Subject: Robot arm that gets out of the way

We run contract packing plants and repair our machines ourselves. At each carousel somebody still loads by hand. We want a six-axis collaborative arm on a powered horizontal slide, which draws it back while the carousel turns. Plan for 1,000 a year.

The arm must handle 5 kg including the gripper, with the load's centre up to 60 mm from the flange. With the tool pointing down, the flange must get 800 mm out from the first axis. Joints should do at least 150°/s, and base and wrist at least 300° each way. It must feel contact at the tool and hold still when power fails. People work beside it without a fence.

It hangs on a machine beam at most 219 mm wide. The beam has four M12 threads on top (40 along, 140 across) and two in each side, 90 apart and 98 below the top. The first axis travels parallel to the beam, 395 mm from its side. The carousel sweeps the side away from the beam, up to 50 mm past the line of travel. Within 2 s, nothing may be left there within 300 mm of the working position. Behind that position you have 1,400 mm. The beam takes 100 kg, and slide and mounting may let the tool sink 0.5 mm when it picks up 5 kg.

Tools fit ISO 9409-1-50-4-M6 and an eight-pin M8 socket. The foot must also fit our pedestals: four M8 on a 132 mm circle and two 8 mm pins. Our cabinet gives the arm 48 V and 570 W, and feeds the slide separately. The arm needs IP54.

A fitter with hand tools should change a joint in an hour, from a small stock of spares. We can pay 18,000 euros without the cabinet.

We know you have machining, sheet metal, welding and assembly in house, and suppliers for plastics, rubber, forgings, castings, springs, electronics and coatings.

---

**Emptying the carousel's space**

A longer arm on a fixed foot would have to stand behind the swept space. It would need almost 1,200 mm of reach instead of 800, and larger joints. An ordinary slide, with fixed rails and a moving carriage, fails: its rails would have to reach the working position. So I turn the guide over. Four guide blocks stay on a shelf, and the rails travel with the plate like a drawer.

The plate reaches 250 mm ahead of the first axis. The arm stays behind that if it folds upright and turns its tool rearward. To leave 300 mm empty the stroke must exceed 550 mm, so I take 600. Drawn back, the plate's front stands 350 mm behind the working position. The cable tray does stay forward, but it starts 102 mm from the line of travel, on the beam's side.

**What hangs on the beam**

The moving mass is about 48 kg: arm 20, load 5, slide 23. It hangs 380 mm out from the bracket's upright. That gives 470 N × 0.38 m = 180 N m, and the arm's peak of 150 N m comes on top. With the slide out, the twist is of the same order. I size the bracket for 400 N m of each.

A flat shelf resists bending with ribs below it, but twists easily. I therefore put a 15 mm shelf on two tapered gussets and close it behind the slide with a 6 mm hood, which makes a box. A saddle of three 15 mm plates, 220 mm wide inside, goes over the beam, and shims fill the rest. All this is laser-cut S235 in one weldment, and the shelf is faced after welding so that the guides sit flat. A cast bracket would need a large pattern and the same machining, so the price aim speaks for plate.

With the arm stretched forward, the blocks bear about 300 N m over their 150 mm pitch, or 1 kN each. Size 35 blocks are rated for tens of kN; I choose them for stiffness. The plate and its two ribs are 6061 aluminium, which keeps down the mass that must start and stop.

**Moving 48 kg in two seconds**

A pneumatic cylinder needs air and stops only at its ends. A belt stretches, and needs pulleys at the front. A 12 × 10 ball screw fits between the rails, with its nut fixed to the shelf. A 100 W servo hangs under the plate, so nothing is added behind.

The motor's 0.32 N m gives 0.32 × 2π / 0.010 × 0.9 = 180 N. Accelerating at 2 m/s² takes 96 N plus friction. At 500 mm/s the stroke lasts 1.45 s. The servo's brake locks the drawer.

At full speed the carriage holds 48 × 0.5² / 2 = 6 J. Two polyurethane buffers of 180 N/mm each stop it in 5.8 mm, or in 7.5 mm against the motor's full thrust, and metal is 11 mm away. Against that thrust they take 10 J, all they are rated for, so stronger ones must be chosen before release. Sheet troughs enclose the screw, leaving a 6 mm slit for the nut bracket's 4 mm neck.

**Torque at shoulder and wrist**

With the tool pointing down, the stretched arm puts the flange 425 + 392 + 100 = 917 mm out. There 5 kg asks 45 N m of the shoulder, and the links add about 61 N m by their estimated masses: 106 N m in all. If the wrist slants outward instead, the load's centre lies 1,005 mm out, and it is about 110 N m. The motor gives 1.4 N m × 101 × 0.8 = 113 N m, and the gear allows 108 N m as a mean. For acceleration the joint has a peak of 150 N m.

At wrist 1 the load's centre is at most 188 mm from the axis. That is 9.2 N m, plus about 1.2 for the wrist itself, against the small gear's 11.

**One joint in two sizes**

Six tailored joints would save some grams and cost the buyer six kinds of spare. I use one large joint three times and one small joint three times; one of the small housings has a longer port. Strain wave reducers win over planetary ones because they have practically no backlash and leave the middle open for wires. The reducers come complete with crossed roller bearings.

At 3,100 and 3,400 rpm the motors turn the joints at 184 and 202°/s; I rate them all at 180.

**Holding on without power**

A brake that locks rigidly would load the gear with the whole momentum of the motor. Instead a spring lifts a pin into the arms of a star wheel, and the wheel slips between two bronze discs. With 190 N at a mean radius of 15.1 mm and a friction of 0.25, it holds 2 × 0.25 × 190 × 0.0151 = 1.4 N m, or 145 N m at the joint. That is above the 110 N m needed. At a friction of 0.45 it slips at about 260 N m, against the 284 that the gear bears; the gear's own friction comes on top, and has still to be counted. A solenoid pushes the pin clear while there is power.

**Couplings a fitter can open**

A ring of flange screws is cheap, but needs access all round and room for the heads. I join the links with toothed V flanges, drawn together by two clamp halves and two screws. One tooth is left out and one gap left full, so the flanges seat one way only. A rubber band covers the clamp. There are ten such couplings.

**Housings, tubes and caps**

The year needs 3,000 large housings, 2,000 small and 1,000 long. Milling them from solid wastes most of the block. Pressure die casting cannot take the sand core that leaves the inner decks and ribs. Gravity casting in A356 does, and only seats, port, rim and holes are then machined.

The links between are extruded 6061 tubes with turned ends, bonded and pinned. The upper tube is Ø85 with a 3.5 mm wall, thinned to 2.5 at its sockets; there 150 N m causes 12 MPa even without the spigot's help, and about three times that at the pin's hole, against a fatigue strength near 95. Caps are moulded PC-ABS, with draft along the joint's axis.

**Wires through turning joints**

A hose outside the arm would snag and limit the turns. Supply and data run through the hollow shafts, held on both sides of each joint, so the free length between twists. They are gripped with the joint in mid-range. The arm's lead and the servo's cable cross the slide in an energy chain lying on its side.

At the tool a three-beam aluminium body with strain gauges measures force, between the last joint and the flange.

**Building and repairing**

Joints are built and tested on the bench. The drawer is assembled on its own, lowered onto the shelf, and its blocks are bolted from below. The nut bracket is tightened last, on a picked shim, so that it finds the screw's line. The arm then grows from the foot outward.

To change a joint, the fitter removes caps, unplugs and unties the bus, rolls off the bands and opens the clamps.

**Against the brief**

- 5 kg at 60 mm: not settled at wrist 1. Its 10.4 of 11 N m include an estimate for the wrist itself, which must be weighed, and lightened if it asks over 1.8. Fully stretched with the wrist slanting outward, the shoulder needs 110 N m, over its gear's mean limit of 108. That is beyond the 800 mm asked; the controller must let the arm pass through there, but not wait.
- 800 mm reach: met, 917 mm. At 800 mm the shoulder needs about 106 × 800 / 917 = 92 of 108 N m; the 106 rests on estimated masses, so the links must be weighed before the arm may wait at 917.
- 150°/s: met, 180°/s.
- 300° each way: 360° allowed; the wires' life in twist is to be tested.
- Contact sensing: to be tested.
- Holding still without power: missed by a little. The star wheel has four arms, so the shoulder can turn about 0.75° before the pin catches, which is 12 mm at full reach. The same play in elbow and wrist 1 can add 8 mm, and the drop can pinch a hand. Before release, spring-applied friction brakes, which grip at any angle and slip within the same limits, must replace pin and star wheel in all six joints; their room and holding power have to be worked out.
- Work without a fence: to be tested for the arm, missed for the slide. It can push with 540 N and crush somebody, so before release the cell needs a safety laser scanner that stops the drawer before it touches anyone, and holds the carousel meanwhile. Its field has to be worked out from the drawer's stopping time and from people's walking speed and reach; anyone at work inside it stops the drawer, and each stop costs output. The model still has pin and star wheel in all six joints, and it lacks the scanner.
- Beam: met, 220 mm inside for at most 219, with holes 40 × 140 mm on top and 90 apart, 98 below the top. Flange and socket: met, four M6 on 50 mm and eight-pin M8. Foot: four M8 on 132 mm are met; its pins stand on that circle, 25° from a screw, and you must tell us whether yours do.
- Swept space: met, 350 mm for the 300 asked. The slide takes 1.45 s by calculation; whether the loaded arm folds and turns within the 2 s is to be tested.
- Room behind: met, 1,254 of 1,400 mm where the buffers touch.
- 100 kg: met, about 80 kg, or 85 with the load.
- 0.5 mm sink: estimated at 0.37 mm, to be tested.
- 48 V: met. 570 W: to be tested; one large joint at peak torque and full speed would take 150 × 3.14 / 0.8 = 590 W, so the controller must hold the whole arm's draw to 570 W, and slow all joints together when they ask for more.
- IP54: to be tested on the arm. The slide is guarded, not sealed.
- Joint change in an hour: to be tested, with three kinds of joint in stock.
- Price: not costed; parts and labour must be priced against your 18,000 euros. Repeated joints, the plate bracket, and bought gears and guides serve it.

Two more weak spots are mine. The joints have no end stops, so the controller must keep the links apart. The cast elbow comes nearest to its yield if a brake slips at the top of its range: 73 of 90 MPa. The new brakes must slip early enough to spare it, or its walls must grow.

design.py (build123d, millimetres) builds the pieces and their assembly, and ends with product, the parts list, where each made piece names the folder of its shop programs. Its other words: bodies: what moves as one, the first standing still; joins: how the copies of a body hold; joints: a tree, each at 0 in the pose drawn; stops: copies that meet at the end of a range; couples: gears, screws, belts and cables; followers: pushed along until they touch; springs: their two ends; order: each copy with the way it comes from, and how far; show: about six seconds of the product at work; stands: false if it is held, hung or bolted down; mounted: what a wall, door or bench holds; carries: the load of its use; yearly: how many are made in a year; spec: the ratings, loads, sizes and flows of such a product; drives: what moves each axis; tools: tool points with their payload; harnesses: wires and cables with their ends, holds and runs, cut to length. Part 1 of 4:

FILE: design.py
"""Six-axis collaborative arm of 5 kg payload on a drawer slide."""

import math
from functools import cache
from types import SimpleNamespace as Sizes

from build123d import *


# ---- Bracket: a saddle over the machine's beam, and a shelf on two gussets
PLATE_T = 15
SADDLE_X, SADDLE_W, SADDLE_H = 535, 150, 155
SADDLE_Y, BEAM_W = 380, 220  # shims take up what the beam leaves free
SADDLE_HOLE, SADDLE_HOLE_PITCH = 13.5, (40, 140)  # for M12 into the beam
UPRIGHT_HOLE_PITCH, UPRIGHT_HOLE_Z = 90, 42  # where the load comes in, under the shelf and a socket's room from the gussets
GUSSET_T, GUSSET_H, GUSSET_NOSE, GUSSET_SLOT = 12, 57, 10, (45, 215, 30, 46)
SHELF_X0, SHELF_X1 = 355, SADDLE_X + SADDLE_W
SHELF_TOP = GUSSET_H + PLATE_T
CORNER = 10
EDGE_BREAK = 0.3  # the mill breaks the long plates' edges by so much; short plates are tumbled, and sheet is brushed
# At full reach the shelf is bent and twisted by 400 N m each, so saddle, shelf, gussets and hood are one weldment.
HOOD_T, HOOD_BEND, HOOD_H, HOOD_X, HOOD_Y, HOOD_INSET = 6, 9, 38, 638, 150, 8  # behind the slide, a hood closes the shelf to a box
SHELF_STOCK, SHELF_FIELD = 1, 110  # the shelf is faced after welding, as far back as this

# ---- Guides: profile rail size 35 with long, low blocks
GUIDE_H, RAIL_Y = 48, 65
RAIL_HALF = [(17, 0), (17, 8), (12.5, 12.5), (12.5, 17), (17, 21), (17, 24.5), (13, 29)]
RAIL_H, RAIL_PITCH, RAIL_HOLES, RAIL_SEAT = 29, 80, 12, 17
RAIL_CAP_H, RAIL_CAP_TIGHT = 3.5, 0.08  # flush caps shut the rails' counterbores
BLOCK_X = (427, 577)
BLOCK_L, BLOCK_W, BLOCK_UNDER, BLOCK_EDGE, BLOCK_HOLES, BLOCK_THREAD = 106, 70, 6.5, 20, (36, 50), 12
END_CAP_L, END_CAP_TOP, WIPER_L, NIPPLE_Z = 12.5, 42, 3.5, 35
SIDE_PORT_Z, SIDE_PORT_D, SIDE_PLUG_D = 32, 6.5, 4.5
WIPER_SCREWS, WIPER_THREAD, NIPPLE_THREAD = (25, 20), 6, 9

# ---- Slide
STROKE = 600
SLIDE_X0, SLIDE_L, SLIDE_W = -250, 900, 200
SLIDE_X1 = SLIDE_X0 + SLIDE_L
SLIDE_UNDER = SHELF_TOP + GUIDE_H
SLIDE_TOP = SLIDE_UNDER + PLATE_T
RIB_L, RIB_H, RIB_CORNER = 670, 50, 20
RIB_X, RIB_Y = SLIDE_X1 - RIB_L / 2, (SLIDE_W - PLATE_T) / 2
SLOT_L, SLOT_H, SLOT_R, SLOT_PITCH = 265, 20, 5, 305
RIB_SCREWS, RIB_THREAD = (-320, -300, 0, 300, 320), 16
CRADLE_X, CRADLE_L, CRADLE_W, CRADLE_R = 410, 100, 30, 7  # room for the plug and its mate
LEDGE_Y, LEDGE_W, LEDGE_H, LEDGE_SPOT = RAIL_Y - RAIL_HALF[0][0], 10, 3, 10  # each rail lies against a ledge, which is spotted away at the base's bolts
GREASE_HOLE_X = -115  # the ball screw is greased through this counterbored hole

# ---- Slide drive: ball screw 12 x 10 and a 40 mm servo between the rails
SCREW_D, SCREW_LEAD, SCREW_DROP, JOURNAL_D = 12, 10, 15.5, 8
SCREW_Z = SLIDE_UNDER - SCREW_DROP
SCREW_BEARING = Sizes(name="BEARING 698", bore=8, outside=19, width=6, ring=11.5)
THRUST_BEARING = Sizes(name="angular contact ball bearing 708A, 8 x 22 x 7, sealed, one of a pair matched face to face", bore=8, outside=22, width=7, ring=12.5)
DRIVE_W, DRIVE_H, DRIVE_BOLT_Y, DRIVE_THREAD = 58, 32, 22.5, 12
DRIVE_DOWEL_D, DRIVE_DOWEL_L, DRIVE_DOWEL_Y = 5, 10, (-10.5, 10.5)
# The loaded carriage has 5.8 J at full speed. A pair of buffers (360 N/mm) stops it in 5.7, or in 7.4 against the full thrust; metal is 11 away.
BUFFER_D, BUFFER_L, BUFFER_STUD, BUFFER_Y, BUFFER_DROP, OVERTRAVEL = 12, 25, 8, 21.5, 7, 4
END_BLOCK_X, END_BLOCK_T, FIXED_BLOCK_T, SUPPORT_LIP = -230, 18, 20, 1.5
NUT_X, NUT_BRACKET_T, NUT_HEAD_W, NUT_NECK = END_BLOCK_X + BUFFER_L + OVERTRAVEL + STROKE, 25, 54, 4
NUT_FOOT_W, NUT_FOOT_H, NUT_FOOT_HOLES, NUT_SHIM_T = 40, 11, (12.5, 26), 0.5  # the shim is picked to suit the screw's height; sideways, the foot finds its own place
NUT_SOLE = SHELF_TOP + NUT_SHIM_T - SCREW_Z
NUT_D, NUT_L, NUT_FLANGE_D, NUT_FLANGE_W, NUT_FLANGE_T, NUT_PCD = 24, 30, 40, 30, 10, 32
FIXED_BLOCK_X, THRUST_PROUD = NUT_X + NUT_BRACKET_T + OVERTRAVEL + BUFFER_L, 0.4  # even the narrowest pair of rings stands 0.16 out of its seat
THRUST_END = FIXED_BLOCK_T + THRUST_PROUD
THRUST_Z = THRUST_END - 2 * THRUST_BEARING.width
COVER_W, COVER_H, COVER_T, COVER_R, COVER_BOLT_Y, COVER_THREAD = 42, 28, 5.8, 3, 16, 11.5
LOCK_THREAD, LOCK_NUT, SCREW_TAIL, SCREW_TAIL_D, SCREW_FLOAT, SCREW_PRESS = 8, (14, 6.5), 10, 6, 1, 0.005
COUPLING_X, COUPLING_D, COUPLING_L = FIXED_BLOCK_X + FIXED_BLOCK_T + LOCK_THREAD + 1, 20, 26
MOTOR_BRACKET_T, MOTOR_BRACKET_H, SERVO_SUNK, POCKET_CORNER = 12, 41, 5, 7  # bracket and servo reach into a pocket in the plate
SERVO_X, SERVO_W, SERVO_L, SERVO_PILOT, SERVO_PCD, SERVO_SHAFT, SERVO_FLANGE = COUPLING_X + COUPLING_L + 3 + MOTOR_BRACKET_T, 40, 105, 30, 46, 25, 5
OUTLET_X, OUTLET_W, OUTLET_H = 590, 14, 9  # the servo's cable leaves on its top

# ---- Guards: two steel halves make a smooth trough round screw, nut, buffers and coupling; the nut bracket's neck runs in the slit
TROUGH_T, TROUGH_H, TROUGH_SLIT, TROUGH_PLAY, TROUGH_SCREW_Y, TROUGH_THREAD = 1, 32.5, 6, 0.5, 34, 7  # ISO 13857: a slit of 6 lies 10 from the screw
TROUGH_EDGE = LEDGE_Y - LEDGE_W - TROUGH_PLAY
SCREW_GUARD = Sizes(start=END_BLOCK_X + TROUGH_PLAY, end=FIXED_BLOCK_X - TROUGH_PLAY, screws=5, pitch=160)
COUPLING_GUARD = Sizes(start=FIXED_BLOCK_X + FIXED_BLOCK_T + TROUGH_PLAY, end=SERVO_X - MOTOR_BRACKET_T - TROUGH_PLAY, screws=2, pitch=20)
SWITCH_L, SWITCH_W, SWITCH_H, SWITCH_HOLES, SWITCH_SEAT = 18, 12, 13, 10, 6
SWITCH_Y, SWITCH_CABLE_Y, SWITCH_TRIP = (-21, 14), -24, 1  # each sees the screw's guard above it, and opens at its end, so far beyond the stroke
SWITCH_AT = ((SCREW_GUARD.start + STROKE + SWITCH_TRIP, SWITCH_Y[0]), (SCREW_GUARD.end - SWITCH_TRIP, SWITCH_Y[1]))
SWITCH_CLIP_X, SWITCH_LANE_X, SWITCH_LANE_Y = 470, (530, 600), 129
SWITCH_CABLE_D, SERVO_CABLE_D, CLIP_W, CLIP_T, CLIP_REACH = 3, 7, 10, 1, 6

# ---- Cable way: the arm's lead and the servo's cable pass under the far rib, and cross the slide in a chain that lies on its side on a tray
LEAD_D, COUPLER_D, COUPLER_L, COUPLER_CLIP_X = 9, 16, 54, 532
CHANNEL_X, CHANNEL_Y, CHANNEL_FLARE, CHANNEL_DEPTH = (575, 608), -15, 30, 11
TIE_MOUNT_X, TIE_MOUNT_W, TIE_MOUNT_H, TIE_MOUNT_END, TIE_MOUNT_PITCH, TIE_TUNNEL = (520, 400), 13, 6, 7, 11, (4, 2)
CHAIN_X, CHAIN_R, CHAIN_PITCH, CHAIN_OUTSIDE, CHAIN_INSIDE = 275, 75, 30.5, (23, 28), (18, 20)
CHAIN_BEND_X, CHAIN_RUN, CHAIN_Y = CHAIN_X - 30, STROKE / 2 + 10, (SLIDE_W + CHAIN_OUTSIDE[1]) / 2
TRAY_X, TRAY_Y, TRAY_Z, TRAY_T, TRAY_RIM, TRAY_SCREWS = (150, 640), (102, 282), SHELF_TOP + SHELF_STOCK + HOOD_H, 2, 16, (580, 195, 70, 40)
CHAIN_Z = TRAY_Z + TRAY_T + CHAIN_OUTSIDE[1] / 2

# ---- Axes of the arm
SHOULDER_Z = SLIDE_TOP + 162.5
UPPER_ARM, FOREARM = 425, 392.2
ELBOW_Z = SHOULDER_Z + UPPER_ARM
WRIST_Z = ELBOW_Z + FOREARM
TOOL_Z = WRIST_Z + 99.7
UPPER_X, FORE_X, WRIST_X = -137.8, -6.6, -133.3
TOOL_REACH = 99.6
RATIO, EFFICIENCY = 101, 0.8

# ---- Couplings: toothed V flanges in a two-piece clamp under a band; radii, and heights from the pitch plane
# Screws at 4 N m (M4) and 1 N m (M2.5) draw the flanges together with 20 and 8 kN; the peak loads part them with 11 and 3.6 kN.
TEETH, FLANK, CLAMP_SPLIT, BAND_GRIP = 48, 30, 1.5, 0.3
INDEX_ANGLE, INDEX_PLAY = 90 / TEETH, 0.1  # one gap is left full and the tooth beside it is milled away, so two flanges seat one way only
LARGE_V = Sizes(r=58, band=6.7, skin=2,
                tip=47, neck=43.5, bore=39, lip=2.2, crest=0.5, index=6, width=12, play=0.5,
                screw=4, screw_l=16, screw_r=51.5, seat=6, well=7.5)
MEDIUM_V = Sizes(r=48.5, band=6.7, skin=2,
                 tip=37.5, neck=34, bore=30, lip=2.2, crest=0.4, index=5, width=12, play=0.5,
                 screw=4, screw_l=16, screw_r=41.8, seat=6, well=7.5)
SMALL_V = Sizes(r=37.5, band=3.8, skin=1.5,
                tip=27.5, neck=25.5, bore=22, lip=1.3, crest=0.3, index=4, width=7, play=0.3,
                screw=2.5, screw_l=12, screw_r=32, seat=5, well=5)

# ---- Joint modules: Z runs from the output to the cap, X out of the side port, from where the two axes cross
RIM_SLANT, CROTCH, GASKET_T, GASKET_GAP, CAP_DRAFT, WELL_DRAFT = 23, 0.8, 1.5, 1, 1.5, 0.6
LONG_PORT = 27
PAD_FROM, PAD_ANGLE, PAD_TOP = 138, 32, 34.5
CAP_GRIP, CAP_THREAD, CAP_SCREW_L = 6, 7, 12
LARGE = Sizes(
    name="Large", v=LARGE_V, r=58, mouth=-63, output=-70.8, port=67, rim=34.5, blend=19,
    crown=65.5, lean=7.5, round_far=18, round_near=5, bead=1.3, bead_h=3.5,
    cap_screw=3, cap_r=51.5, cap_angles=(45, 135, 225, 315), cap_well=6.2, notch=(4.2, 11.5),
    cap_wall=2.2, cap_spigot=6, wall=3.5, deck=5, port_deck=9, ring_t=1.1, ring_l=1.8,
    gear="strain wave reducer size 25, 101:1, hat type, with crossed roller bearing and magnetic track",
    gear_r=55, gear_z=-57, brim_z=-35, plate_z=-32, seat_z=-27, brim_r=45, o_ring=92,
    bolt=4, bolt_l=40, bolt_r=51, bolts=8, roller=5, rollers=44, roller_z=-43, seal_r=47.5, seal_l=4,
    spline_r=31.9, mesh_z=-57, cam_z=-56, cam_l=10, ball=5.5, track_r=46.5, dish=(23, -62),
    bearing=Sizes(name="BEARING 6805", bore=25, outside=37, width=7, ring=28.8), front_z=-65,
    shaft_bore=21, cam_seat=27, collar=28.5, tube=(19, 1.5), clip=(23.9, 1.2, 3), shim_d=35, wave_t=0.6, preload_t=0.8,
    motor="frameless servo motor 85 x 20, 48 V, 3100 rpm, 1.4 N m at 9 A, 1.9 N m peak", motor_torque=1.4, gear_limit=108, peak=150,
    stator_r=42.5, gap_r=26, stack=20, winding_z=-26, yoke_r=21,
    pin=Sizes(d=6, stem=16, head=10), star=Sizes(hub_r=17, root=7.6, tip=2.4, fillet=9), lead_way=(8, 47),
    pin_r=48, pin_angle=180, pin_rib=12, post_r=49.5, post_angles=(67.5, 202.5, 292.5), post_spot=6, disc_r=44, magnet_r=20,
    lead_angle=80, reader_angle=157, track_angle=270, ties=((0, 51.5, 74.5), (2, 51.5, 287)), guard_w=20,
    grommet=Sizes(hole=16, way=8, neck=12, grip=3, height=20),
    sockets=dict(J1=(6, -19, 0), J2=(-16, -7, 90), J3=(31, -8, 90), J4=(33, 8, 90),
                 J5=(-8, 31, 0), J6=(-28, -2, 90), J7=(-29, 13, 90), J8=(0, -37, 0), J9=(-12, -21, 0)),
    grams=Sizes(outer=500, rollers=35, output=760, seal=6, track=14, spline=105, cam=85, flexible=45, stator=520, rotor=105))
SMALL = Sizes(
    name="Small", v=SMALL_V, r=37.5, mouth=-45.5, output=-50.2, port=49.5, rim=23, blend=12,
    crown=55.7, lean=0, round_far=13, round_near=9, bead=1.1, bead_h=3.5,
    cap_screw=2.5, cap_r=32, cap_angles=(60, 180, 300), cap_well=5.1, notch=(3.2, 8.5),
    cap_wall=1.8, cap_spigot=5, wall=3.3, deck=4, port_deck=4, ring_t=0.9, ring_l=1.8,
    gear="strain wave reducer size 14, 101:1, hat type, with crossed roller bearing and magnetic track",
    gear_r=35, gear_z=-40.5, brim_z=-24, plate_z=-21.5, seat_z=-17.5, brim_r=27, o_ring=56,
    bolt=3, bolt_l=30, bolt_r=32, bolts=6, roller=3.5, rollers=36, roller_z=-30, seal_r=28.5, seal_l=3.5,
    spline_r=17.9, mesh_z=-40, cam_z=-39.5, cam_l=6.5, ball=3, track_r=27.5, dish=(16, -45),
    bearing=Sizes(name="BEARING 6803", bore=17, outside=26, width=5, ring=19.9), front_z=-46,
    shaft_bore=14, cam_seat=18.5, collar=19.8, tube=(12, 1), clip=(16.2, 1, 2.3), shim_d=24, wave_t=0.3, preload_t=0.5,
    motor="frameless servo motor 50 x 12, 48 V, 3400 rpm, 0.35 N m at 2.5 A", motor_torque=0.35, gear_limit=11, peak=28,
    stator_r=25, gap_r=15, stack=12, winding_z=-16.5, yoke_r=11,
    pin=Sizes(d=5, stem=12, head=8), star=Sizes(hub_r=11.5, root=4.8, tip=1.8, fillet=5), lead_way=(6, 29),
    pin_r=29, pin_angle=120, pin_rib=11, post_r=30.5, post_angles=(90, 210, 330), post_spot=8.5, disc_r=26.5, magnet_r=15,
    lead_angle=313, reader_angle=153, track_angle=240, ties=((2, 31.5, 320), (1, 31.5, 219)), guard_w=14,
    grommet=Sizes(hole=11, way=5, neck=8, grip=2, height=15),
    sockets=dict(J1=(3.5, 14, 0), J2=(-13, -3, 90), J3=(16.5, -4.7, 90), J4=(17, 4.5, 90),
                 J5=(1, -17, 0), J6=(-6, 11, 0), J7=(-17.5, 7, 90), J8=(-11, -13.5, 0)),
    grams=Sizes(outer=200, rollers=10, output=185, seal=3, track=6, spline=36, cam=12, flexible=13, stator=135, rotor=30))

# ---- What both sizes share behind the motor
GLUE_GAP, LEAD_IN = 0.03, 0.5
CAM_PLAY, CAM_FLAT = 0.02, 0.6  # the wave cam slides on, so it keeps its ground profile; two flats drive it, and retaining compound fills the play
PILOT_PLAY = 0.01  # outer ring, flexspline and end plate sit g5 in one H6 bore, which centres the wave generator
JOURNAL_PRESS, SEAT_PLAY, PRELOAD_GIVE, BALL_ROW = 0.01, 0.01, 0.3, 0.8  # bearings sit k5 on their shafts and slide in H7 seats
RING_PLAY, RING_WALL = 0.2, 2.2
STACK_TOP, BARREL_TOP, WINDING_TOP, LEAD_Z, SLOTS, POLES = -1, 1, 4, 2.6, 18, 16
BEARING_LIP, STATOR_LIP, HUB_END, RACE_GAP, READ_GAP = 2, 1.2, 4, 0.6, 0.5
O_RING_CORD, O_GROOVE = 1, (1.5, 0.8)
POST_Z, POST_L, SPACER_L, POST_AF, POST_THREAD, POST_STUD, POST_SOCKET = 5, 15, 6, 4.5, 2.5, 6, 5
PACK_Z, SHIM_T, WAVE_H, DISC_T, STAR_T, BRAKE_SQUEEZE, PRELOAD_SQUEEZE = 5.5, 1, 1.5, 1, 1.5, 0.6, 0.55
STAR_Z = PACK_Z + SHIM_T + WAVE_H + DISC_T
PACK_TOP = STAR_Z + STAR_T + DISC_T
FLAT_Z, FLAT_DEPTH, DISC_PLAY = 7.5, 0.7, 0.2  # two flats on the shaft drive the friction discs
MAGNET_Z, SHAFT_END, MAGNET_STEP = 14, 17, 0.5
MOUNT_Z, MOUNT_T, TIE_Z = POST_Z + POST_L, 2, 15
GUARD_GAP, GUARD_NECK, GUARD_Z = 1.5, 4, (6.5, 12)
BOARD_Z, BOARD_T, BOARD_EAR, BOARD_HOLE = MOUNT_Z + MOUNT_T + SPACER_L, 1.6, 3.4, 2.7
GROMMET_LIP, GROMMET_TIGHT, GROMMET_GRIP_L, TIE_W, TIE_T, TIE_HEAD = 1.5, 0.3, 5, 2.5, 1, (3, 4.5, 4.5)
TUBE_END, TUBE_PLAY = BOARD_Z - GROMMET_LIP - 0.5, 0.3  # the cable tube's far end runs in the mounting plate
PIN_PLAY, PIN_HEAD_H, PIN_HEAD_PLAY, BRAKE_STROKE = 0.06, 3.5, 1, 2.5
SPRING_D, SPRING_WIRE, SPRING_L, SPRING_FREE, SPRING_BORE = 3.4, 0.35, 8, 13, 3.8
SOLENOID_D, SOLENOID_L, SOLENOID_NOSE, SOLENOID_NOSE_L, PLUNGER_D = 10, 16, 6, 4, 2.5
SOLENOID_OHMS = 60  # the full 48 V pulls it in for 20 ms, and a chopped 0.13 A holds it
READER, READER_HOLES = (12, 14, 2.5), (8.5, 4.5)
TRACK_READER, TRACK_READER_HOLES, TRACK_L = (6, 15, 3), 5.5, 2.5

# ---- Base
BASE_R, BASE_FOOT, BASE_WAIST, BASE_ROUND = 75.5, 20, 75, 25
BASE_H = SHOULDER_Z - SLIDE_TOP + LARGE.output
BASE_PCD, BASE_HOLE, BASE_SEAT, BASE_BOLT_ANGLES = 132, 8.5, 26, (45, 135, 225, 315)
POCKET_AT, POCKET_R, POCKET_ANGLE = 68.5, 10, 120
BASE_BORE_R, BASE_CEILING, DOWEL_D, DOWEL_L, DOWEL_PLAY, DOWEL_ANGLES = 54, 72, 8, 16, 0.03, (110, 290)
EARTH_AT, EARTH_THREAD, EARTH_LUG = (0, 46.5), 8.5, 0.8
CABLE_D, CABLE_Z, BUSH_D, BUSH_SQUEEZE = 11, 9.5, 14, 0.3
SLEEVE_X, SLEEVE_L, PLUG_X, PLUG_L, PLUG_D, PLUG_THREAD = 364, 26, 416, 74, 28, 10

# ---- Tubes and elbow; a flare is (start, end, outer round, inner round), from the pitch plane
UPPER_TUBE = Sizes(r=42.5, socket=40, wall=3.5)
FORE_TUBE = Sizes(r=37.5, socket=35.5, wall=2.5)
UPPER_END = Sizes(v=LARGE_V, tube=UPPER_TUBE, seam=31.5, bore=36.5, flare=(9.5, 25.5, 3, 13))
ELBOW_END = Sizes(v=MEDIUM_V, tube=FORE_TUBE, seam=24, bore=30, flare=(8.7, 19, 3, 10))
WRIST_END = Sizes(v=SMALL_V, tube=FORE_TUBE, seam=5, bore=22, flare=None)
SPIGOT_L, SPIGOT_WALL = 20, 2.5
TUBE_PIN_D, TUBE_PIN_L = 4, 6  # a flush dowel through tube and spigot clocks each end while its glue cures
ELBOW_TOP, ELBOW_STRAIGHT, ELBOW_WALL, ELBOW_FLAT = 65, 2.5, 3.5, 0.02
# Thick decks lead the moment from the elbow's wall into its necks: 34 MPa at the joint's peak torque, and 73 where its brake slips at the latest.
ELBOW_DECKS, ELBOW_NECK, ELBOW_FILLET, ELBOW_ROOT = (8, 11), 7, 5, 1
ELBOW_SIDE = UPPER_X - LARGE.output - FORE_X
ELBOW_PITCH = ELBOW_TOP + MEDIUM_V.band
UPPER_TUBE_L = UPPER_ARM - 2 * (LARGE.port + UPPER_END.seam)
FORE_TUBE_L = FOREARM - ELBOW_PITCH - ELBOW_END.seam - SMALL.port - WRIST_END.seam

# ---- Tool end, from its face: ISO 9409-1-50-4-M6
TOOL_PILOT, TOOL_PILOT_H, TOOL_RECESS, TOOL_RECESS_H, TOOL_PCD, TOOL_PIN, TOOL_THREAD = 63, 6.5, 31.5, 6, 50, 6, 8
TOOL_PITCH = TOOL_REACH + SMALL.output
# The last joint's band presses on a collar of the sensor's hub; only a soft foam ring spans the gap from there to the flange
COLLAR_T, SEAL_GAP, SEAL_T, SEAL_W = 1.2, 0.7, 1, 2
COLLAR_Z = TOOL_PITCH - SMALL_V.band - COLLAR_T
TOOL_RIM, TOOL_CHAMFER = COLLAR_Z - SEAL_GAP, 2.5
SOCKET_Z, SOCKET_SEAT, SOCKET_NOTCH, SOCKET_TOP, SOCKET_THREAD = 30.5, 33.5, 12.5, 44.5, 7  # the socket's hexagon, 11.55 across corners, turns on the notch's floor
TOOL_FLOOR, TOOL_BORE_R, SENSOR_Z, SENSOR_T, SENSOR_R, SENSOR_BOLT_R = 14, 27, 37.5, 5, 33, 30.2
SENSOR_BORE_R, SENSOR_HUB_R, SENSOR_HUB_TOP, SENSOR_SCREW = 20, 23.5, 47, 2.5
SENSOR_SLOT, SENSOR_SLOT_R, SENSOR_SLOT_ANGLE, SENSOR_RELIEF, SENSOR_RELIEF_R = 2.5, 25.5, 100, 0.4, 23.5
SENSOR_PADS, SENSOR_BOLTS, SENSOR_THREAD, GAUGE, GAUGE_R = (30, 150, 270), (-8, 8), 8.5, (3, 5, 1.2), 25
GAUGE_FOIL_L, GAUGE_FOIL_T = 8, 0.1
TOOL_BOARD_R, TOOL_POST_R, TOOL_POST_ANGLES = 25, 20.5, (30, 150, 270)
TOOL_SOCKETS = dict(J1=(0, 0, 90), J2=(-13, 1, 90), J3=(0, 13, 0), J4=(-10, -9, 0), J5=(9, -11, 0))
TOOL_TIE, TOOL_TIE_PITCH, TOOL_TIE_HOLE = (13, 0), 6, 2.8  # the bus is tied down on the board before its plug

# ---- Metric screws, class 12.9, set with thread locker except on the caps: pitch, clearance hole, head diameter, socket, counterbore
METRIC = {2: (0.4, 2.4, 3.8, 1.5, 4.5), 2.5: (0.45, 2.9, 4.5, 2, 5), 3: (0.5, 3.4, 5.5, 2.5, 6), 4: (0.7, 4.5, 7, 3, 8),
          5: (0.8, 5.5, 8.5, 4, 10), 6: (1, 6.6, 10, 5, 11), 8: (1.25, 9, 13, 6, 14)}
PITCH, CLEAR, HEAD, SOCKET, COUNTERBORE = ({d: row[i] for d, row in METRIC.items()} for i in range(5))
HEAD_SUNK, DRILL_PAST = 0.5, 2  # heads lie so far under the face; drills go so many pitches past the thread
UP = (Align.CENTER, Align.CENTER, Align.MIN)
DOWN = (Align.CENTER, Align.CENTER, Align.MAX)


# ======== Helpers
def tan(degrees):
    return math.tan(math.radians(degrees))


def polar(r, degrees, *z):
    return (r * math.cos(math.radians(degrees)), r * math.sin(math.radians(degrees)), *z)


def outline(points, plane=Plane.XY):
    """A sketch through the points; a third number rounds that corner."""
    with BuildSketch() as sketch:
        with BuildLine():
            Polyline(*[p[:2] for p in points], close=True)
        make_face()
        for x, y, radius in (p for p in points if len(p) == 3):
            fillet(sketch.vertices().sort_by_distance((x, y, 0))[0], radius)
    return plane * sketch.sketch


def turned(points):
    """The solid of a profile (r, z) about Z."""
    with BuildPart() as part:
        revolve(outline(points, Plane.XZ), Axis.Z)
    return part.part


def ring(inner, outer, z0, z1):
    return turned([(inner, z0), (outer, z0), (outer, z1), (inner, z1)])


def tap_drill(d):
    return round(d - PITCH[d] + 0.001, 1) if d > 3 else d - PITCH[d]


@cache
def tapped(d, depth):
    """A blind tapped hole down from z = 0, with the drilled hole under the thread."""
    core, floor = tap_drill(d) / 2, depth + DRILL_PAST * PITCH[d]
    return turned([(0, 0), (d / 2, 0), (d / 2, -depth), (core, -depth), (core, -floor), (0, -floor - core / tan(59))])


def under(x, y, z):
    """The place of a hole or screw that enters from below."""
    return Location((x, y, z), (180, 0, 0))


def facing(origin, way, across=None):
    return Location(Plane(origin, x_dir=across or ((0, 1, 0) if way[0] else (1, 0, 0)), z_dir=way))


# ======== Couplings
def flank_z(v, r):
    return v.lip + (v.tip - r) * tan(FLANK)


def flange_points(v):
    """The V flange's outside, from the crests of the teeth to the shoulder under the band's edge."""
    return [(v.tip, -v.crest), (v.tip, v.lip), (v.neck, flank_z(v, v.neck)), (v.neck, v.band)]


def root_depth(r):
    return r * tan(90 / TEETH) * tan(FLANK)


def gap_angles():
    """A quarter pitch off the X axis, so that any two flanges mesh face to face; the first gap is not cut."""
    return [INDEX_ANGLE + k * 360 / TEETH for k in range(1, TEETH)]


def tooth_gaps(v):
    """The V gaps between the face teeth; their roots aim at the middle of the pitch plane."""
    depth = root_depth(v.tip) + 2 * v.crest
    with BuildPart() as gap:
        loft([outline([(0, root_depth(r)), *((side * depth / tan(FLANK), root_depth(r) - depth) for side in (1, -1))], Plane.YZ.offset(r))
              for r in (v.bore - 0.5, v.tip + 0.5)], ruled=True)
        split(bisect_by=Plane.XY.offset(-v.crest - 0.05))
    *plain, last = [Rot(0, 0, angle) * gap.part for angle in gap_angles()]
    with BuildPart() as index:
        add(last)
        with Locations(Rot(0, 0, -INDEX_ANGLE) * Pos((v.bore + v.tip) / 2, 0)):
            Box(v.tip - v.bore + 2, v.index, 2 * (v.crest + INDEX_PLAY))
    return Compound([*plain, index.part])


def clamp_groove(v):
    inner, floor = v.neck, v.tip + v.play
    return [(inner, flank_z(v, inner)), (floor, flank_z(v, floor)), (floor, -flank_z(v, floor)), (inner, -flank_z(v, inner))]


def clamp_blank(v):
    """Half a ring, notched where the screw's well comes out of it."""
    notch = v.screw_r + 0.3 * v.well
    with BuildSketch() as sketch:
        Circle(v.r - v.skin)
        Circle(v.neck + v.play, mode=Mode.SUBTRACT)
        split(bisect_by=Plane((0, CLAMP_SPLIT / 2, 0), z_dir=(0, 1, 0)))
        add(outline([(notch, v.seat, 0.5), (v.r, v.seat), (v.r, v.r), (notch, v.r)]), mode=Mode.SUBTRACT)
    return sketch.sketch


def clamp_half(v):
    """A screw passes one end, and the other end takes the screw of its twin."""
    with BuildPart() as part:
        extrude(clamp_blank(v), v.width / 2, both=True)
        revolve(outline(clamp_groove(v), Plane.XZ), Axis.Z, mode=Mode.SUBTRACT)
        with Locations(facing((v.screw_r, v.seat, 0), (0, 1, 0))):
            Cylinder(v.well / 2, v.r, align=UP, mode=Mode.SUBTRACT)
            Cylinder(CLEAR[v.screw] / 2, v.seat, align=DOWN, mode=Mode.SUBTRACT)
        with Locations(facing((-v.screw_r, CLAMP_SPLIT / 2, 0), (0, -1, 0))):
            add(tapped(v.screw, clamp_thread(v)), mode=Mode.SUBTRACT)
    return part.part


def clamp_thread(v):
    return v.screw_l - v.seat + 0.5


def band(v):
    """Drawn free: it is stretched over the clamp, and its edges press on the shoulders, or at a joint on the greased slide ring."""
    with BuildPart() as part:
        add(ring(v.r - v.skin - BAND_GRIP, v.r, -v.band - BAND_GRIP, v.band + BAND_GRIP))
        fillet(part.edges().filter_by(GeomType.CIRCLE).group_by(SortBy.RADIUS)[-1], 0.5)
    return part.part


# ======== Housing and cap
def tee(r, low, high, port, blend):
    """A barrel along Z and a port of the same radius along X; their blend is wide at the flanks and dies in the crotch."""
    def leg(w):
        return w + blend + (CROTCH - blend) * w / r

    with BuildPart() as barrel:
        with Locations((0, 0, low)):
            Cylinder(r, high - low, align=UP)
        extrude(outline([(0, -blend), (2 * r, -leg(2 * r)), (2 * r, leg(2 * r)), (0, blend)], Plane.XZ), 2 * r, both=True, mode=Mode.SUBTRACT)
    with BuildPart() as branch:
        with Locations(facing((0, 0, 0), (1, 0, 0), (0, 0, 1))):
            Cylinder(r, port, align=UP)
        extrude(outline([(blend, 0), (leg(4 * r), -4 * r), (leg(4 * r), 4 * r)], Plane.XZ), 2 * r, both=True, mode=Mode.INTERSECT)
    skin = [*barrel.faces().filter_by(GeomType.CYLINDER), *barrel.faces().filter_by(Axis.Z),
            *branch.faces().filter_by(GeomType.CYLINDER), *branch.faces().filter_by(Axis.X)]
    quarter = (1, math.sqrt(0.5), 1)
    for side in (1, -1):
        for up in (1, -1):
            net = [[(w, side * y, up * leg(w)), (w, side * y, up * w), (leg(w), side * y, up * w)] for w, y in ((0, r), (r, r), (r, 0))]
            skin.append(Face.make_bezier_surface(net, [[a * b for b in quarter] for a in quarter]))
        with BuildSketch(Plane.XZ.offset(side * r)) as flat:
            with BuildLine():
                Line((0, -blend), (0, blend))
                CenterArc((blend, blend), blend, 180, 90)
                CenterArc((blend, -blend), blend, 90, 90)
            make_face()
        skin.append(flat.sketch.face())
    return Solid(Shell(skin))


def rim_z(s, x):
    return s.rim + x * tan(RIM_SLANT)


def rim_plane(s, above=0.0):
    """The slanted face that the cap sits on, or a plane so far above it."""
    return Plane((0, 0, s.rim), x_dir=(1, 0, tan(RIM_SLANT)), z_dir=(-tan(RIM_SLANT), 0, 1)).offset(above)


def cap_seats(s):
    """Where the cap's spigots bottom in the housing."""
    return [(x, y, rim_z(s, x) - s.cap_spigot / 3) for x, y in (polar(s.cap_r, a) for a in s.cap_angles)]


def bolt_angles(s):
    return [(k + 0.5) * 360 / s.bolts for k in range(s.bolts)]


def bolt_thread(s):
    return s.gear_z + s.bolt_l - s.seat_z + 1.5


def port_place(port):
    return facing((port, 0, 0), (-1, 0, 0), (0, 0, 1))


def housing_outside(s, port):
    v = s.v
    with BuildPart() as part:
        add(tee(s.r, s.mouth, 2 * s.r, port - v.band, s.blend))
        split(bisect_by=rim_plane(s), keep=Keep.BOTTOM)
        with Locations(port_place(port)):
            add(turned([(0, -v.crest), *flange_points(v), (0, v.band)]))
    return part.part


def housing_room(s, port, stock=1.0):
    """What the core leaves hollow: the gear's tub, the motor's barrel on its deck, the room round it, and the port."""
    inner, deck, far = s.r - s.wall, s.seat_z + s.deck, 2 * s.r
    boss_r = s.cap_spigot / 2 + 2
    with BuildPart() as part:
        with Locations(facing((0, 0, 0), (1, 0, 0), (0, 0, 1))):
            Cylinder(inner - 0.3, port - s.v.band - s.port_deck, align=UP)
            Cylinder(s.v.bore, port + 15, align=UP)
        add(ring(0, s.r + 0.5, -far, deck), mode=Mode.SUBTRACT)
        add(ring(0, inner, deck, rim_z(s, s.r) + 15))
        add(ring(0, s.stator_r + s.wall, deck, BARREL_TOP), mode=Mode.SUBTRACT)
        ribs = [(a, 2 * s.bolt + 2, POST_Z + stock if a in s.post_angles else s.seat_z + bolt_thread(s) + 5) for a in bolt_angles(s)]
        for angle, width, top in [*ribs, (s.pin_angle, s.pin_rib, POST_Z + stock)]:
            reach = s.r + 4 if abs(polar(1, angle)[1]) > 0.9 else s.r - 1  # beside the port a rib runs on into its wall
            with Locations(Rot(0, 0, angle) * Pos(s.stator_r - 3, 0, deck)):
                Box(reach - s.stator_r + 3, width, top - deck, align=(Align.MIN, Align.CENTER, Align.MIN), mode=Mode.SUBTRACT)
        for (x, y, z), angle in zip(cap_seats(s), s.cap_angles):
            foot = z - CAP_THREAD - 4
            with BuildSketch(Plane.XY.offset(foot if foot > POST_Z else deck)):
                with Locations(Rot(0, 0, angle) * Pos(s.cap_r + 2, 0)):
                    SlotCenterToCenter(4, 2 * boss_r)
            extrude(amount=2 * far, mode=Mode.SUBTRACT)
        add(turned([(0, s.mouth - 15), (s.gear_r - stock, s.mouth - 15), (s.gear_r - stock, s.seat_z - stock), (s.stator_r - STATOR_LIP, s.seat_z - stock),
                    (s.stator_r - STATOR_LIP, POST_Z + 2), (0, POST_Z + 2)]))
        width, reach = s.lead_way
        with BuildSketch(Plane.XY.offset(s.seat_z - stock).rotated((0, 0, s.lead_angle))):  # the motor's leads pass along this slot as the stator goes in
            RectangleRounded(reach, width, 1, align=(Align.MIN, Align.CENTER))
        extrude(amount=POST_Z - s.seat_z)
    return part.part


def housing_bore(s):
    """The gear's seat and the stator's seat, from the mouth inward."""
    stator = s.stator_r + GLUE_GAP
    return [(s.gear_r + LEAD_IN, s.mouth), (s.gear_r, s.mouth + LEAD_IN), (s.gear_r, s.seat_z), (stator + LEAD_IN, s.seat_z),
            (stator, s.seat_z + LEAD_IN), (stator, STACK_TOP), (s.stator_r - STATOR_LIP - 1, STACK_TOP)]


def housing(s, port):
    with BuildPart() as part:
        add(housing_outside(s, port))
        add(housing_room(s, port), mode=Mode.SUBTRACT)
        add(turned([(0, s.mouth), *housing_bore(s), (0, STACK_TOP)]), mode=Mode.SUBTRACT)
        with Locations(*[under(*polar(s.bolt_r, a, s.seat_z)) for a in bolt_angles(s)]):
            add(tapped(s.bolt, bolt_thread(s)), mode=Mode.SUBTRACT)
        with Locations(polar(s.bolt_r, s.track_angle, s.seat_z)):  # the output encoder's lead
            Cylinder(CLEAR[s.bolt] / 2, s.deck, align=UP, mode=Mode.SUBTRACT)
        with Locations(*[polar(s.post_r, a, POST_Z) for a in s.post_angles]):  # in a wrist, the seats also clear the cast wall for the ears of plate and board
            Cylinder(s.post_spot / 2, s.r, align=UP, mode=Mode.SUBTRACT)
            add(tapped(POST_THREAD, POST_STUD + 1), mode=Mode.SUBTRACT)
        with Locations(polar(s.pin_r, s.pin_angle, POST_Z)):  # the brake pin and its spring
            Cylinder((s.pin.head + PIN_HEAD_PLAY) / 2, 2, align=UP, mode=Mode.SUBTRACT)
            Cylinder(s.pin.d / 2, s.pin.stem + 1, align=DOWN, mode=Mode.SUBTRACT)
            Cylinder(SPRING_BORE / 2, s.pin.stem + SPRING_L, align=DOWN, mode=Mode.SUBTRACT)
        with Locations(*cap_seats(s)):
            Cylinder(s.cap_spigot / 2 + 0.25, 5, align=UP, mode=Mode.SUBTRACT)
            add(tapped(s.cap_screw, CAP_THREAD), mode=Mode.SUBTRACT)
        with Locations(port_place(port)):
            add(tooth_gaps(s.v), mode=Mode.SUBTRACT)
    return part.part


def hoop(far, near):
    """The ellipse over two points (x, z) that is a circle when seen along Z."""
    a, b = Vector(far[0], 0, far[1]), Vector(near[0], 0, near[1])
    with BuildSketch(Plane((a + b) / 2, x_dir=b - a, z_dir=(b - a).cross(Vector(0, 1, 0)))) as sketch:
        Ellipse((b - a).length / 2 + 0.001, (b.X - a.X) / 2)
    return sketch.sketch


def cap_body(s, wall=0.0):
    """A drafted skirt and a leaning crown, with a round that is full at the far side and tight at the port. With wall: the room."""
    def skirt(side, z):
        return side * (s.r - wall - (z - rim_z(s, side * s.r)) * tan(CAP_DRAFT))

    def on_round(side, share):
        radius = (s.round_near if side > 0 else s.round_far) - wall
        z = s.crown - (wall + radius) * math.hypot(1, tan(s.lean)) + side * (s.r - wall - radius) * tan(s.lean)
        dx, dz = polar(radius, CAP_DRAFT + share * (90 + side * s.lean - CAP_DRAFT))
        return skirt(side, z) + side * (dx - radius), z + dz

    hoops = [hoop(on_round(-1, k / 6), on_round(1, k / 6)) for k in range(7)]
    foot = hoop(*[(skirt(side, rim_z(s, side * s.r) - 4), rim_z(s, side * s.r) - 4) for side in (-1, 1)])
    with BuildPart() as part:
        loft([foot, hoops[0]], ruled=True)
        loft(hoops)
    return part.part


def drafted(r, z0, z1, angle):
    """A round post that is r at z0, and widens upward by the angle."""
    return turned([(0, z0), (r, z0), (r + (z1 - z0) * tan(angle), z1), (0, z1)])


def outward(s, angle, r, z):
    """A drafted, round-ended bar that reaches from a cap screw out through the skirt, from z upward."""
    with BuildPart() as part:
        for height in (0, 1.5 * s.crown):
            with BuildSketch(Plane.XY.offset(z + height)):
                with Locations(Rot(0, 0, angle) * Pos(s.cap_r + 5, 0)):
                    SlotCenterToCenter(10, 2 * (r + height * tan(WELL_DRAFT)))
        loft(ruled=True)
    return part.part


def cap_outside(s):
    with BuildPart() as bead:
        loft([hoop(*[(side * r, rim_z(s, side * r) + h) for side in (-1, 1)])
              for r, h in ((s.r + s.bead, 0), (s.r + s.bead - 0.15, s.bead_h), (s.r - 0.6, s.bead_h + 1.4))], ruled=True)
    with BuildPart() as part:
        add(cap_body(s))
        add(bead.part)
        if s is SMALL:  # the label pad
            with BuildPart(mode=Mode.PRIVATE) as pad:
                revolve(outline([(s.r - 1.6, 0), (s.r + 0.9, 0), (s.r - 0.1, PAD_TOP), (s.r - 1.6, PAD_TOP)], Plane.XZ.rotated((0, 0, PAD_FROM))), Axis.Z, PAD_ANGLE)
            add(pad.part)
        split(bisect_by=rim_plane(s, GASKET_GAP))
    return part.part


def cap_room(s):
    with BuildPart() as part:
        add(cap_body(s, s.cap_wall))
        add([outward(s, angle, s.notch[0] + 0.7, 0) for angle in s.cap_angles], mode=Mode.SUBTRACT)
    return part.part


def cap_spigot(s):
    return drafted(s.cap_spigot / 2, 0, CAP_GRIP - 0.5, 1)


def cap_wells(s):
    with BuildPart() as part:
        with Locations(*cap_seats(s)):
            add(drafted(s.cap_well / 2, CAP_GRIP, s.crown, WELL_DRAFT))
            add(drafted(CLEAR[s.cap_screw] / 2, 0, CAP_GRIP, WELL_DRAFT))
        add([outward(s, angle, s.notch[0], s.crown + x * tan(s.lean) - s.notch[1]) for angle, (x, _, _) in zip(s.cap_angles, cap_seats(s))])
    return part.part


def cap(s):
    with BuildPart() as part:
        add(cap_outside(s))
        add(cap_room(s), mode=Mode.SUBTRACT)
        with Locations(*cap_seats(s)):
            add(cap_spigot(s))
        add(cap_wells(s), mode=Mode.SUBTRACT)
    return part.part


def gasket_sketch(s):
    stretch, outer, inner = math.hypot(1, tan(RIM_SLANT)), s.r + s.bead, s.r - s.wall
    with BuildSketch() as sketch:
        Ellipse(outer * stretch, outer)
        Ellipse(inner * stretch, inner, mode=Mode.SUBTRACT)
        with Locations(*[(x * stretch + 0.2, y) for x, y, _ in cap_seats(s)]):
            Circle(s.cap_spigot / 2 + 0.7, mode=Mode.SUBTRACT)
    return sketch.sketch


def gasket(s):
    """Closed-cell EPDM, drawn at its free thickness; the cap squeezes it by a third."""
    with BuildPart() as part:
        extrude(gasket_sketch(s), GASKET_T)
    return part.part


def slide_ring(s):
    """Floats in the housing's mouth; the band of the next link holds it there, and runs on its face."""
    seat, bore = s.gear_r - RING_PLAY, s.gear_r - RING_WALL
    with BuildPart() as part:
        revolve(outline([(bore, -s.ring_t), (s.r, -s.ring_t), (s.r, 0), (seat, 0), (seat, s.ring_l - 0.4), (seat - 0.3, s.ring_l), (bore, s.ring_l)], Plane.XZ), Axis.Z)
    return part.part


# ======== Gear, bought from a gear maker with this output flange; without its teeth and the cam's ovality
def race(s):
    r, half = s.v.neck + RACE_GAP / 2, s.roller * math.sqrt(0.5) + 0.02
    return turned([(r - half, s.roller_z), (r, s.roller_z - half), (r + half, s.roller_z), (r, s.roller_z + half)])


def gear_holes(s):
    """The holes for the gear's screws, and one more for the output encoder's lead."""
    with BuildSketch(Plane.XY.offset(s.gear_z)) as sketch:
        with Locations(*[polar(s.bolt_r, a) for a in (*bolt_angles(s), s.track_angle)]):
            Circle(CLEAR[s.bolt] / 2)
    return sketch.sketch


def o_groove(s, z):
    middle = (s.o_ring + O_RING_CORD) / 2
    return ring(middle - O_GROOVE[0] / 2, middle + O_GROOVE[0] / 2, z, z + O_GROOVE[1])


def track_reader_place(s):
    return Rot(0, 0, s.track_angle) * under(s.track_r + READ_GAP + TRACK_READER[0] / 2, 0, s.gear_z)


def pilot_r(s):
    return s.gear_r - PILOT_PLAY / 2


def outer_ring(s):
    with BuildPart() as part:
        add(ring(s.v.neck + RACE_GAP, pilot_r(s), s.gear_z, s.brim_z))
        add([race(s), ring(0, s.seal_r, s.gear_z, s.gear_z + s.seal_l), o_groove(s, s.brim_z - O_GROOVE[1])], mode=Mode.SUBTRACT)
        extrude(gear_holes(s), s.bolt_l, mode=Mode.SUBTRACT)
        with Locations(*[track_reader_place(s) * Pos(0, side * TRACK_READER_HOLES) for side in (1, -1)]):
            Cylinder(1, 6, align=DOWN, mode=Mode.SUBTRACT)
    return part.part


def rollers(s):
    r = s.v.neck + RACE_GAP / 2
    with BuildPart() as part:
        add(ring(r - 0.15, r + 0.15, -0.6, 0.6))  # the separator
        with Locations(*[Rot(0, 0, k * 360 / s.rollers + 2) * Pos(r, 0, 0) * Rot(0, 45 if k % 2 else -45, 0) for k in range(s.rollers)]):
            Cylinder(s.roller / 2, s.roller - 0.4)
    return part.part


def tube_z(s):
    return s.output + 1.2


def preload_z(s):
    return s.front_z - s.preload_t - PRELOAD_GIVE


def preload_radii(s):
    return s.bearing.ring / 2 + 0.8, s.bearing.outside / 2 - 0.25


def output_ring(s):
    """Inner race, toothed ring and output flange in one, with the seats of the front bearing and the cable tube."""
    v, b, z, seat = s.v, s.bearing, s.output, (s.bearing.outside + SEAT_PLAY) / 2
    groove, mouth = preload_radii(s)[0] - 0.3, s.front_z + b.width
    tube, way, teeth = s.tube[0] / 2 + GLUE_GAP, s.tube[0] / 2 - s.tube[1], s.spline_r + 0.1
    with BuildPart() as part:
        add(turned([(way + 0.6, z), (s.dish[0] - 1, z), s.dish, (v.bore - 1, s.dish[1]), (v.bore, z + v.lip), (v.bore, z - v.crest),
                    *[(r, z + h) for r, h in flange_points(v)[:3]], (v.neck, s.brim_z - 1), (teeth + 1, s.brim_z - 1),
                    (teeth + 1, s.cam_z + s.cam_l + 1), (teeth, s.cam_z + s.cam_l + 1), (teeth, mouth), (seat + LEAD_IN, mouth), (seat, mouth - LEAD_IN),
                    (seat, preload_z(s)), (groove, preload_z(s)), (groove, s.front_z - 0.5), (tube, s.front_z - 0.5),
                    (tube, tube_z(s)), (way, tube_z(s)), (way, z + 0.6)]))
        add(race(s), mode=Mode.SUBTRACT)
        with Locations((0, 0, z)):
            add(tooth_gaps(v), mode=Mode.SUBTRACT)
    return part.part


def lip_seal(s):
    with BuildPart() as part:
        revolve(outline([(s.v.neck + 0.6, 0), (s.seal_r, 0), (s.seal_r, s.seal_l), (s.seal_r - 1, s.seal_l), (s.seal_r - 1, 1), (s.v.neck + 1.3, 1),
                         (s.v.neck + 0.8, s.seal_l - 0.5), (s.v.neck, s.seal_l - 0.5), (s.v.neck, s.seal_l - 1)], Plane.XZ), Axis.Z)
    return part.part

def flexspline(s):
    bore, top = s.spline_r - 0.7, s.brim_z + 1.2
    with BuildPart() as part:
        add(turned([(bore, s.mesh_z), (s.spline_r, s.mesh_z), (s.spline_r, s.cam_z + s.cam_l + 1), (bore + 0.4, s.cam_z + s.cam_l + 2), (bore + 0.4, top - 0.4, 0.6),
                    (s.brim_r, top - 0.4), (s.brim_r, s.brim_z), (pilot_r(s), s.brim_z), (pilot_r(s), s.plate_z), (s.brim_r, s.plate_z), (s.brim_r, top), (bore, top, 1)]))
        extrude(gear_holes(s), s.bolt_l, mode=Mode.SUBTRACT)
    return part.part


def cam_r(s):
    return s.spline_r - s.ball - 2.4


def wave_cam(s):
    with BuildPart() as part:
        Cylinder(cam_r(s), s.cam_l, align=UP)
        with BuildSketch():
            Circle(s.cam_seat / 2)
            Rectangle(s.collar, s.cam_seat - 2 * CAM_FLAT, mode=Mode.INTERSECT)
        extrude(amount=s.cam_l, mode=Mode.SUBTRACT)
    return part.part


def flexible_bearing(s):
    inner, outer = cam_r(s), s.spline_r - 0.75
    with BuildPart() as part:
        add([ring(inner, inner + 1.1, 0, s.cam_l), ring(outer - 1.1, outer, 0, s.cam_l)])
        with Locations((0, 0, s.cam_l / 2)), PolarLocations((inner + outer) / 2, 19, 9):
            Sphere(s.ball / 2, rotation=(0, 0, 90))
    return part.part


def plain_ring(bore, outside, width):
    with BuildPart() as part:
        with BuildSketch():
            Circle(outside / 2)
            Circle(bore / 2, mode=Mode.SUBTRACT)
        extrude(amount=width)
    return part.part


def o_ring(s):
    with BuildPart() as part:
        Torus((s.o_ring + O_RING_CORD) / 2, O_RING_CORD / 2)
    return part.part


# ======== Shaft and motor
def rear_z(s):
    return s.seat_z - BEARING_LIP - s.bearing.width


def end_plate_points(s):
    """The outside and the inside, each from the hub's face to the back."""
    seat, z, rim = (s.bearing.outside + SEAT_PLAY) / 2, rear_z(s) - LEAD_IN, pilot_r(s)
    return ([(seat + 3 - LEAD_IN, z), (seat + 3, z + LEAD_IN), (seat + 3, s.plate_z), (rim, s.plate_z), (rim, s.seat_z - 0.8), (rim - 0.8, s.seat_z)],
            [(seat + LEAD_IN, z), (seat, z + LEAD_IN), (seat, s.seat_z - BEARING_LIP), (seat - 1.5, s.seat_z - BEARING_LIP), (seat - 1.5, s.seat_z)])


def end_plate(s):
    outside, inside = end_plate_points(s)
    with BuildPart() as part:
        revolve(outline(outside + inside[::-1], Plane.XZ), Axis.Z)
        add(o_groove(s, s.plate_z), mode=Mode.SUBTRACT)
        extrude(gear_holes(s), s.bolt_l, mode=Mode.SUBTRACT)
    return part.part


def shaft_points(s):
    """The outside up to the collar from the gear's end, and from the encoder's end."""
    journal, seat, collar, step = (s.bearing.bore + JOURNAL_PRESS) / 2, (s.cam_seat - CAM_PLAY) / 2, s.collar / 2, s.bearing.bore / 2 - MAGNET_STEP - GLUE_GAP
    shoulder, cam_end = s.front_z + s.bearing.width, s.cam_z + s.cam_l
    return ([(journal - 0.3, s.front_z), (journal, s.front_z + LEAD_IN), (journal, shoulder), (seat - 0.2, shoulder), (seat, shoulder + LEAD_IN), (seat, cam_end), (collar, cam_end)],
            [(step - 0.3, SHAFT_END), (step, SHAFT_END - 0.3), (step, MAGNET_Z), (journal - 0.15, MAGNET_Z), (journal, MAGNET_Z - 0.4), (journal, rear_z(s)), (collar, rear_z(s))])


def clip_grooves(s):
    """DIN 471 grooves, each from and to."""
    width = s.clip[1] + 0.1
    return [(PACK_Z - s.clip[1], PACK_Z - s.clip[1] + width), (PACK_TOP + s.clip[1] - width, PACK_TOP + s.clip[1])]


def flat_y(s):
    return s.bearing.bore / 2 - FLAT_DEPTH


def cam_flat_y(s):
    return s.cam_seat / 2 - CAM_FLAT - GLUE_GAP


def motor_shaft(s):
    front, rear = shaft_points(s)
    with BuildPart() as part:
        revolve(outline([(s.shaft_bore / 2, s.front_z), *front, *rear[::-1], (s.shaft_bore / 2, SHAFT_END)], Plane.XZ), Axis.Z)
        add([ring(s.clip[0] / 2, s.collar, *groove) for groove in clip_grooves(s)], mode=Mode.SUBTRACT)
        with Locations((0, 0, FLAT_Z)), PolarLocations(flat_y(s), 2, 90):
            Box(s.collar, s.collar, SHAFT_END, align=(Align.MIN, Align.CENTER, Align.MIN), mode=Mode.SUBTRACT)
        with Locations((0, 0, s.cam_z + s.cam_l)), PolarLocations(cam_flat_y(s), 2, 90):
            Box(s.collar, s.collar, 2 * s.cam_l, align=(Align.MIN, Align.CENTER, Align.MAX), mode=Mode.SUBTRACT)
    return part.part


def hub_points(s):
    """The outside and the inside, each from the bearing to the back."""
    z, seat, bore, start = s.seat_z - BEARING_LIP, s.yoke_r - GLUE_GAP, s.bearing.bore / 2 + GLUE_GAP, STACK_TOP - s.stack - 2
    return ([(s.collar / 2, z), (s.collar / 2, start), (seat - LEAD_IN, start), (seat, start + LEAD_IN), (seat, 0), (s.yoke_r + 1.5, 0), (s.yoke_r + 1.5, HUB_END)],
            [(bore + 0.3, z), (bore, z + LEAD_IN), (bore, HUB_END)])


def rotor_hub(s):
    outside, inside = hub_points(s)
    with BuildPart() as part:
        revolve(outline(outside + inside[::-1], Plane.XZ), Axis.Z)
    return part.part


def stator(s):
    low, coil_r = STACK_TOP - s.stack, s.stator_r - STATOR_LIP - 0.7
    inner = s.gap_r + 1.5
    coil = outline([polar(inner, -8), polar(coil_r, -8.5), polar(coil_r, 8.5), polar(inner, 8)])
    with BuildPart() as part:
        add(ring(s.gap_r, s.stator_r, low, STACK_TOP))
        chamfer(part.edges().filter_by(GeomType.CIRCLE).group_by(SortBy.RADIUS)[-1], LEAD_IN)
        with BuildSketch(Plane.XY.offset(s.winding_z)):
            with PolarLocations(0, SLOTS, s.lead_angle):
                add(coil)
        extrude(amount=WINDING_TOP - s.winding_z)
        with Locations((0, 0, low)), PolarLocations(s.gap_r, SLOTS, s.lead_angle + 180 / SLOTS):
            Box(2, 1.2, s.stack, align=UP, mode=Mode.SUBTRACT)
    return part.part


def rotor(s):
    with BuildPart() as part:
        with BuildSketch():
            Circle(s.gap_r - 0.5)
            Circle(s.yoke_r, mode=Mode.SUBTRACT)
            with PolarLocations(s.gap_r - 0.5, POLES):  # the gaps between the magnets
                Rectangle(3.6, 1, mode=Mode.SUBTRACT)
        extrude(amount=-(s.stack + 2))
        chamfer(part.edges().filter_by(GeomType.CIRCLE).group_by(SortBy.RADIUS)[0], LEAD_IN)
    return part.part


# ======== Brake
def circlip(s):
    """DIN 471."""
    groove, thick, wide = s.clip
    with BuildPart() as part:
        with BuildSketch():
            with Locations((-0.4, 0)):
                Circle(groove / 2 + wide - 0.4)
            with Locations((groove / 2 + 2, 2.6), (groove / 2 + 2, -2.6)):
                Circle(2)
                Circle(0.85, mode=Mode.SUBTRACT)
            Circle(groove / 2, mode=Mode.SUBTRACT)
            Rectangle(groove, 1.6, align=(Align.MIN, Align.CENTER), mode=Mode.SUBTRACT)
        extrude(amount=thick)
    return part.part


def wave_washer(inner, outer, thick, room, squeeze):
    """Three waves, drawn at their free height about the middle of their room."""
    def cut(angle):
        z = (room - thick + (room - thick + squeeze) * math.sin(math.radians(3 * angle))) / 2
        return outline([(inner, z), (outer, z), (outer, z + thick), (inner, z + thick)], Plane.XZ.rotated((0, 0, angle)))

    with BuildPart() as part:
        for start in (0, 120, 240):
            loft([cut(start + 10 * k) for k in range(13)])
    return part.part


def brake_washer(s):
    """Presses with 190 N (small: 46 N); the shim is picked to set this."""
    return wave_washer(s.bearing.bore / 2 + 0.3, s.shim_d / 2 - 0.5, s.wave_t, WAVE_H, BRAKE_SQUEEZE)


def disc_bore(s):
    with BuildSketch() as sketch:
        Circle((s.bearing.bore + DISC_PLAY) / 2)
        Rectangle(s.shim_d, 2 * flat_y(s) + DISC_PLAY, mode=Mode.INTERSECT)
    return sketch.sketch


def friction_disc(s):
    """Bronze, dry on the hard star wheel. At a friction of 0.25 to 0.45 the joint slips at 145 to 260 N m (small: 24 to 43):
    over the 108 (14) of the load, and under the 284 (54) that the gear bears."""
    with BuildPart() as part:
        Cylinder(s.shim_d / 2, DISC_T, align=UP)
        extrude(disc_bore(s), DISC_T, mode=Mode.SUBTRACT)
    return part.part


def preload_washer(s):
    """Holds the shaft against the end plate with 190 N (small: 90 N); the wave generator pulls with 120 (40) N at most."""
    return wave_washer(*preload_radii(s), s.preload_t, s.front_z - preload_z(s), PRELOAD_SQUEEZE)


def star_r(s):
    return s.pin_r - PLUNGER_D


def star_sketch(s):
    """Four slender arms, whose tips the pin's head catches."""
    w, tip = s.star, star_r(s)
    middle = w.tip + (w.root - w.tip) * tip / (tip - w.hub_r)
    arm = outline([(0, -middle / 2), (tip, -w.tip / 2, 0.5), (tip, w.tip / 2, 0.5), (0, middle / 2)])
    with BuildSketch() as sketch:
        Circle(w.hub_r)
        with PolarLocations(0, 4):
            add(arm)
        fillet([v for v in sketch.vertices() if abs(math.hypot(v.X, v.Y) - w.hub_r) < 0.01], w.fillet)
    return sketch.sketch


def star_wheel(s):
    """Strip of 50 HRC. At full speed it holds 0.36 J (small: 0.05); the arm that is caught springs by 1 (0.25), so the blow is 740 N (400)."""
    with BuildPart() as part:
        extrude(star_sketch(s), STAR_T)
        Hole(s.bearing.bore / 2 + 0.15)
    return part.part


def pin_points(s):
    stem, head = (s.pin.d - PIN_PLAY) / 2, s.pin.head / 2
    return [(stem - 0.2, -s.pin.stem), (stem, 0.4 - s.pin.stem), (stem, 0), (head, 0), (head, PIN_HEAD_H)]


def brake_pin(s):
    """The blow bends it with 170 MPa, and loads the mouth of its bore with 60 MPa."""
    with BuildPart() as part:
        revolve(outline([(0, -s.pin.stem), *pin_points(s), (0, PIN_HEAD_H)], Plane.XZ), Axis.Z)
    return part.part


def make_brake_spring():
    return plain_ring(SPRING_D - 2 * SPRING_WIRE, SPRING_D, SPRING_L)


def make_solenoid():
    with BuildPart() as part:
        Cylinder(SOLENOID_D / 2, SOLENOID_L, align=UP)
        Cylinder(SOLENOID_NOSE / 2, SOLENOID_NOSE_L, align=DOWN)
        Hole(PLUNGER_D / 2 + 0.03)
    return part.part


def make_solenoid_plunger():
    """Drawn pulled in: the rod holds the pin down. Its collar ends the stroke, and its button frees the brake by hand."""
    foot, collar = POST_Z + PIN_HEAD_H - MOUNT_Z - MOUNT_T, -SOLENOID_NOSE_L - BRAKE_STROKE
    with BuildPart() as part:
        add([ring(0, PLUNGER_D / 2, foot, SOLENOID_L + 1), ring(0, 2.2, collar - 0.8, collar), ring(0, 2.2, SOLENOID_L, SOLENOID_L + 2)])
    return part.part


# ======== Encoders, mounting plate and board
def reader_place(s):
    return Rot(0, 0, s.reader_angle) * under(s.magnet_r - 4, 0, MOUNT_Z)


def reader_holes(s):
    return [tuple((reader_place(s) * Pos(READER_HOLES[0], side * READER_HOLES[1])).position)[:2] for side in (1, -1)]


def make_motor_reader():
    with BuildPart() as part:
        Box(*READER, align=(Align.MIN, Align.CENTER, Align.MIN))
        with Locations(*[(READER_HOLES[0], side * READER_HOLES[1]) for side in (1, -1)]):
            Hole(CLEAR[2] / 2)
    return part.part


def make_output_reader():
    with BuildPart() as part:
        Box(TRACK_READER[0], TRACK_READER[1], 1, align=UP)
        Box(TRACK_READER[0], TRACK_READER[0], TRACK_READER[2], align=UP)
        with Locations((0, TRACK_READER_HOLES), (0, -TRACK_READER_HOLES)):
            Hole(CLEAR[2] / 2)
    return part.part


def eared_disc(s, ears):
    """A disc with round-ended ears (radius, angle, width)."""
    with BuildSketch() as sketch:
        Circle(s.disc_r)
        for r, angle, width in ears:
            with Locations(Rot(0, 0, angle) * Pos(r - 8, 0)):
                SlotCenterToCenter(16, width)
        fillet([v for v in sketch.vertices() if abs(math.hypot(v.X, v.Y) - s.disc_r) < 0.01 and abs(v.Y) > 0.01], 1)
    return sketch.sketch


def plate_sketch(s):
    return eared_disc(s, [(s.post_r, a, 2 * BOARD_EAR) for a in s.post_angles] + [(s.pin_r, s.pin_angle, SOLENOID_D)])


def guard_x(s):
    return star_r(s) + GUARD_GAP
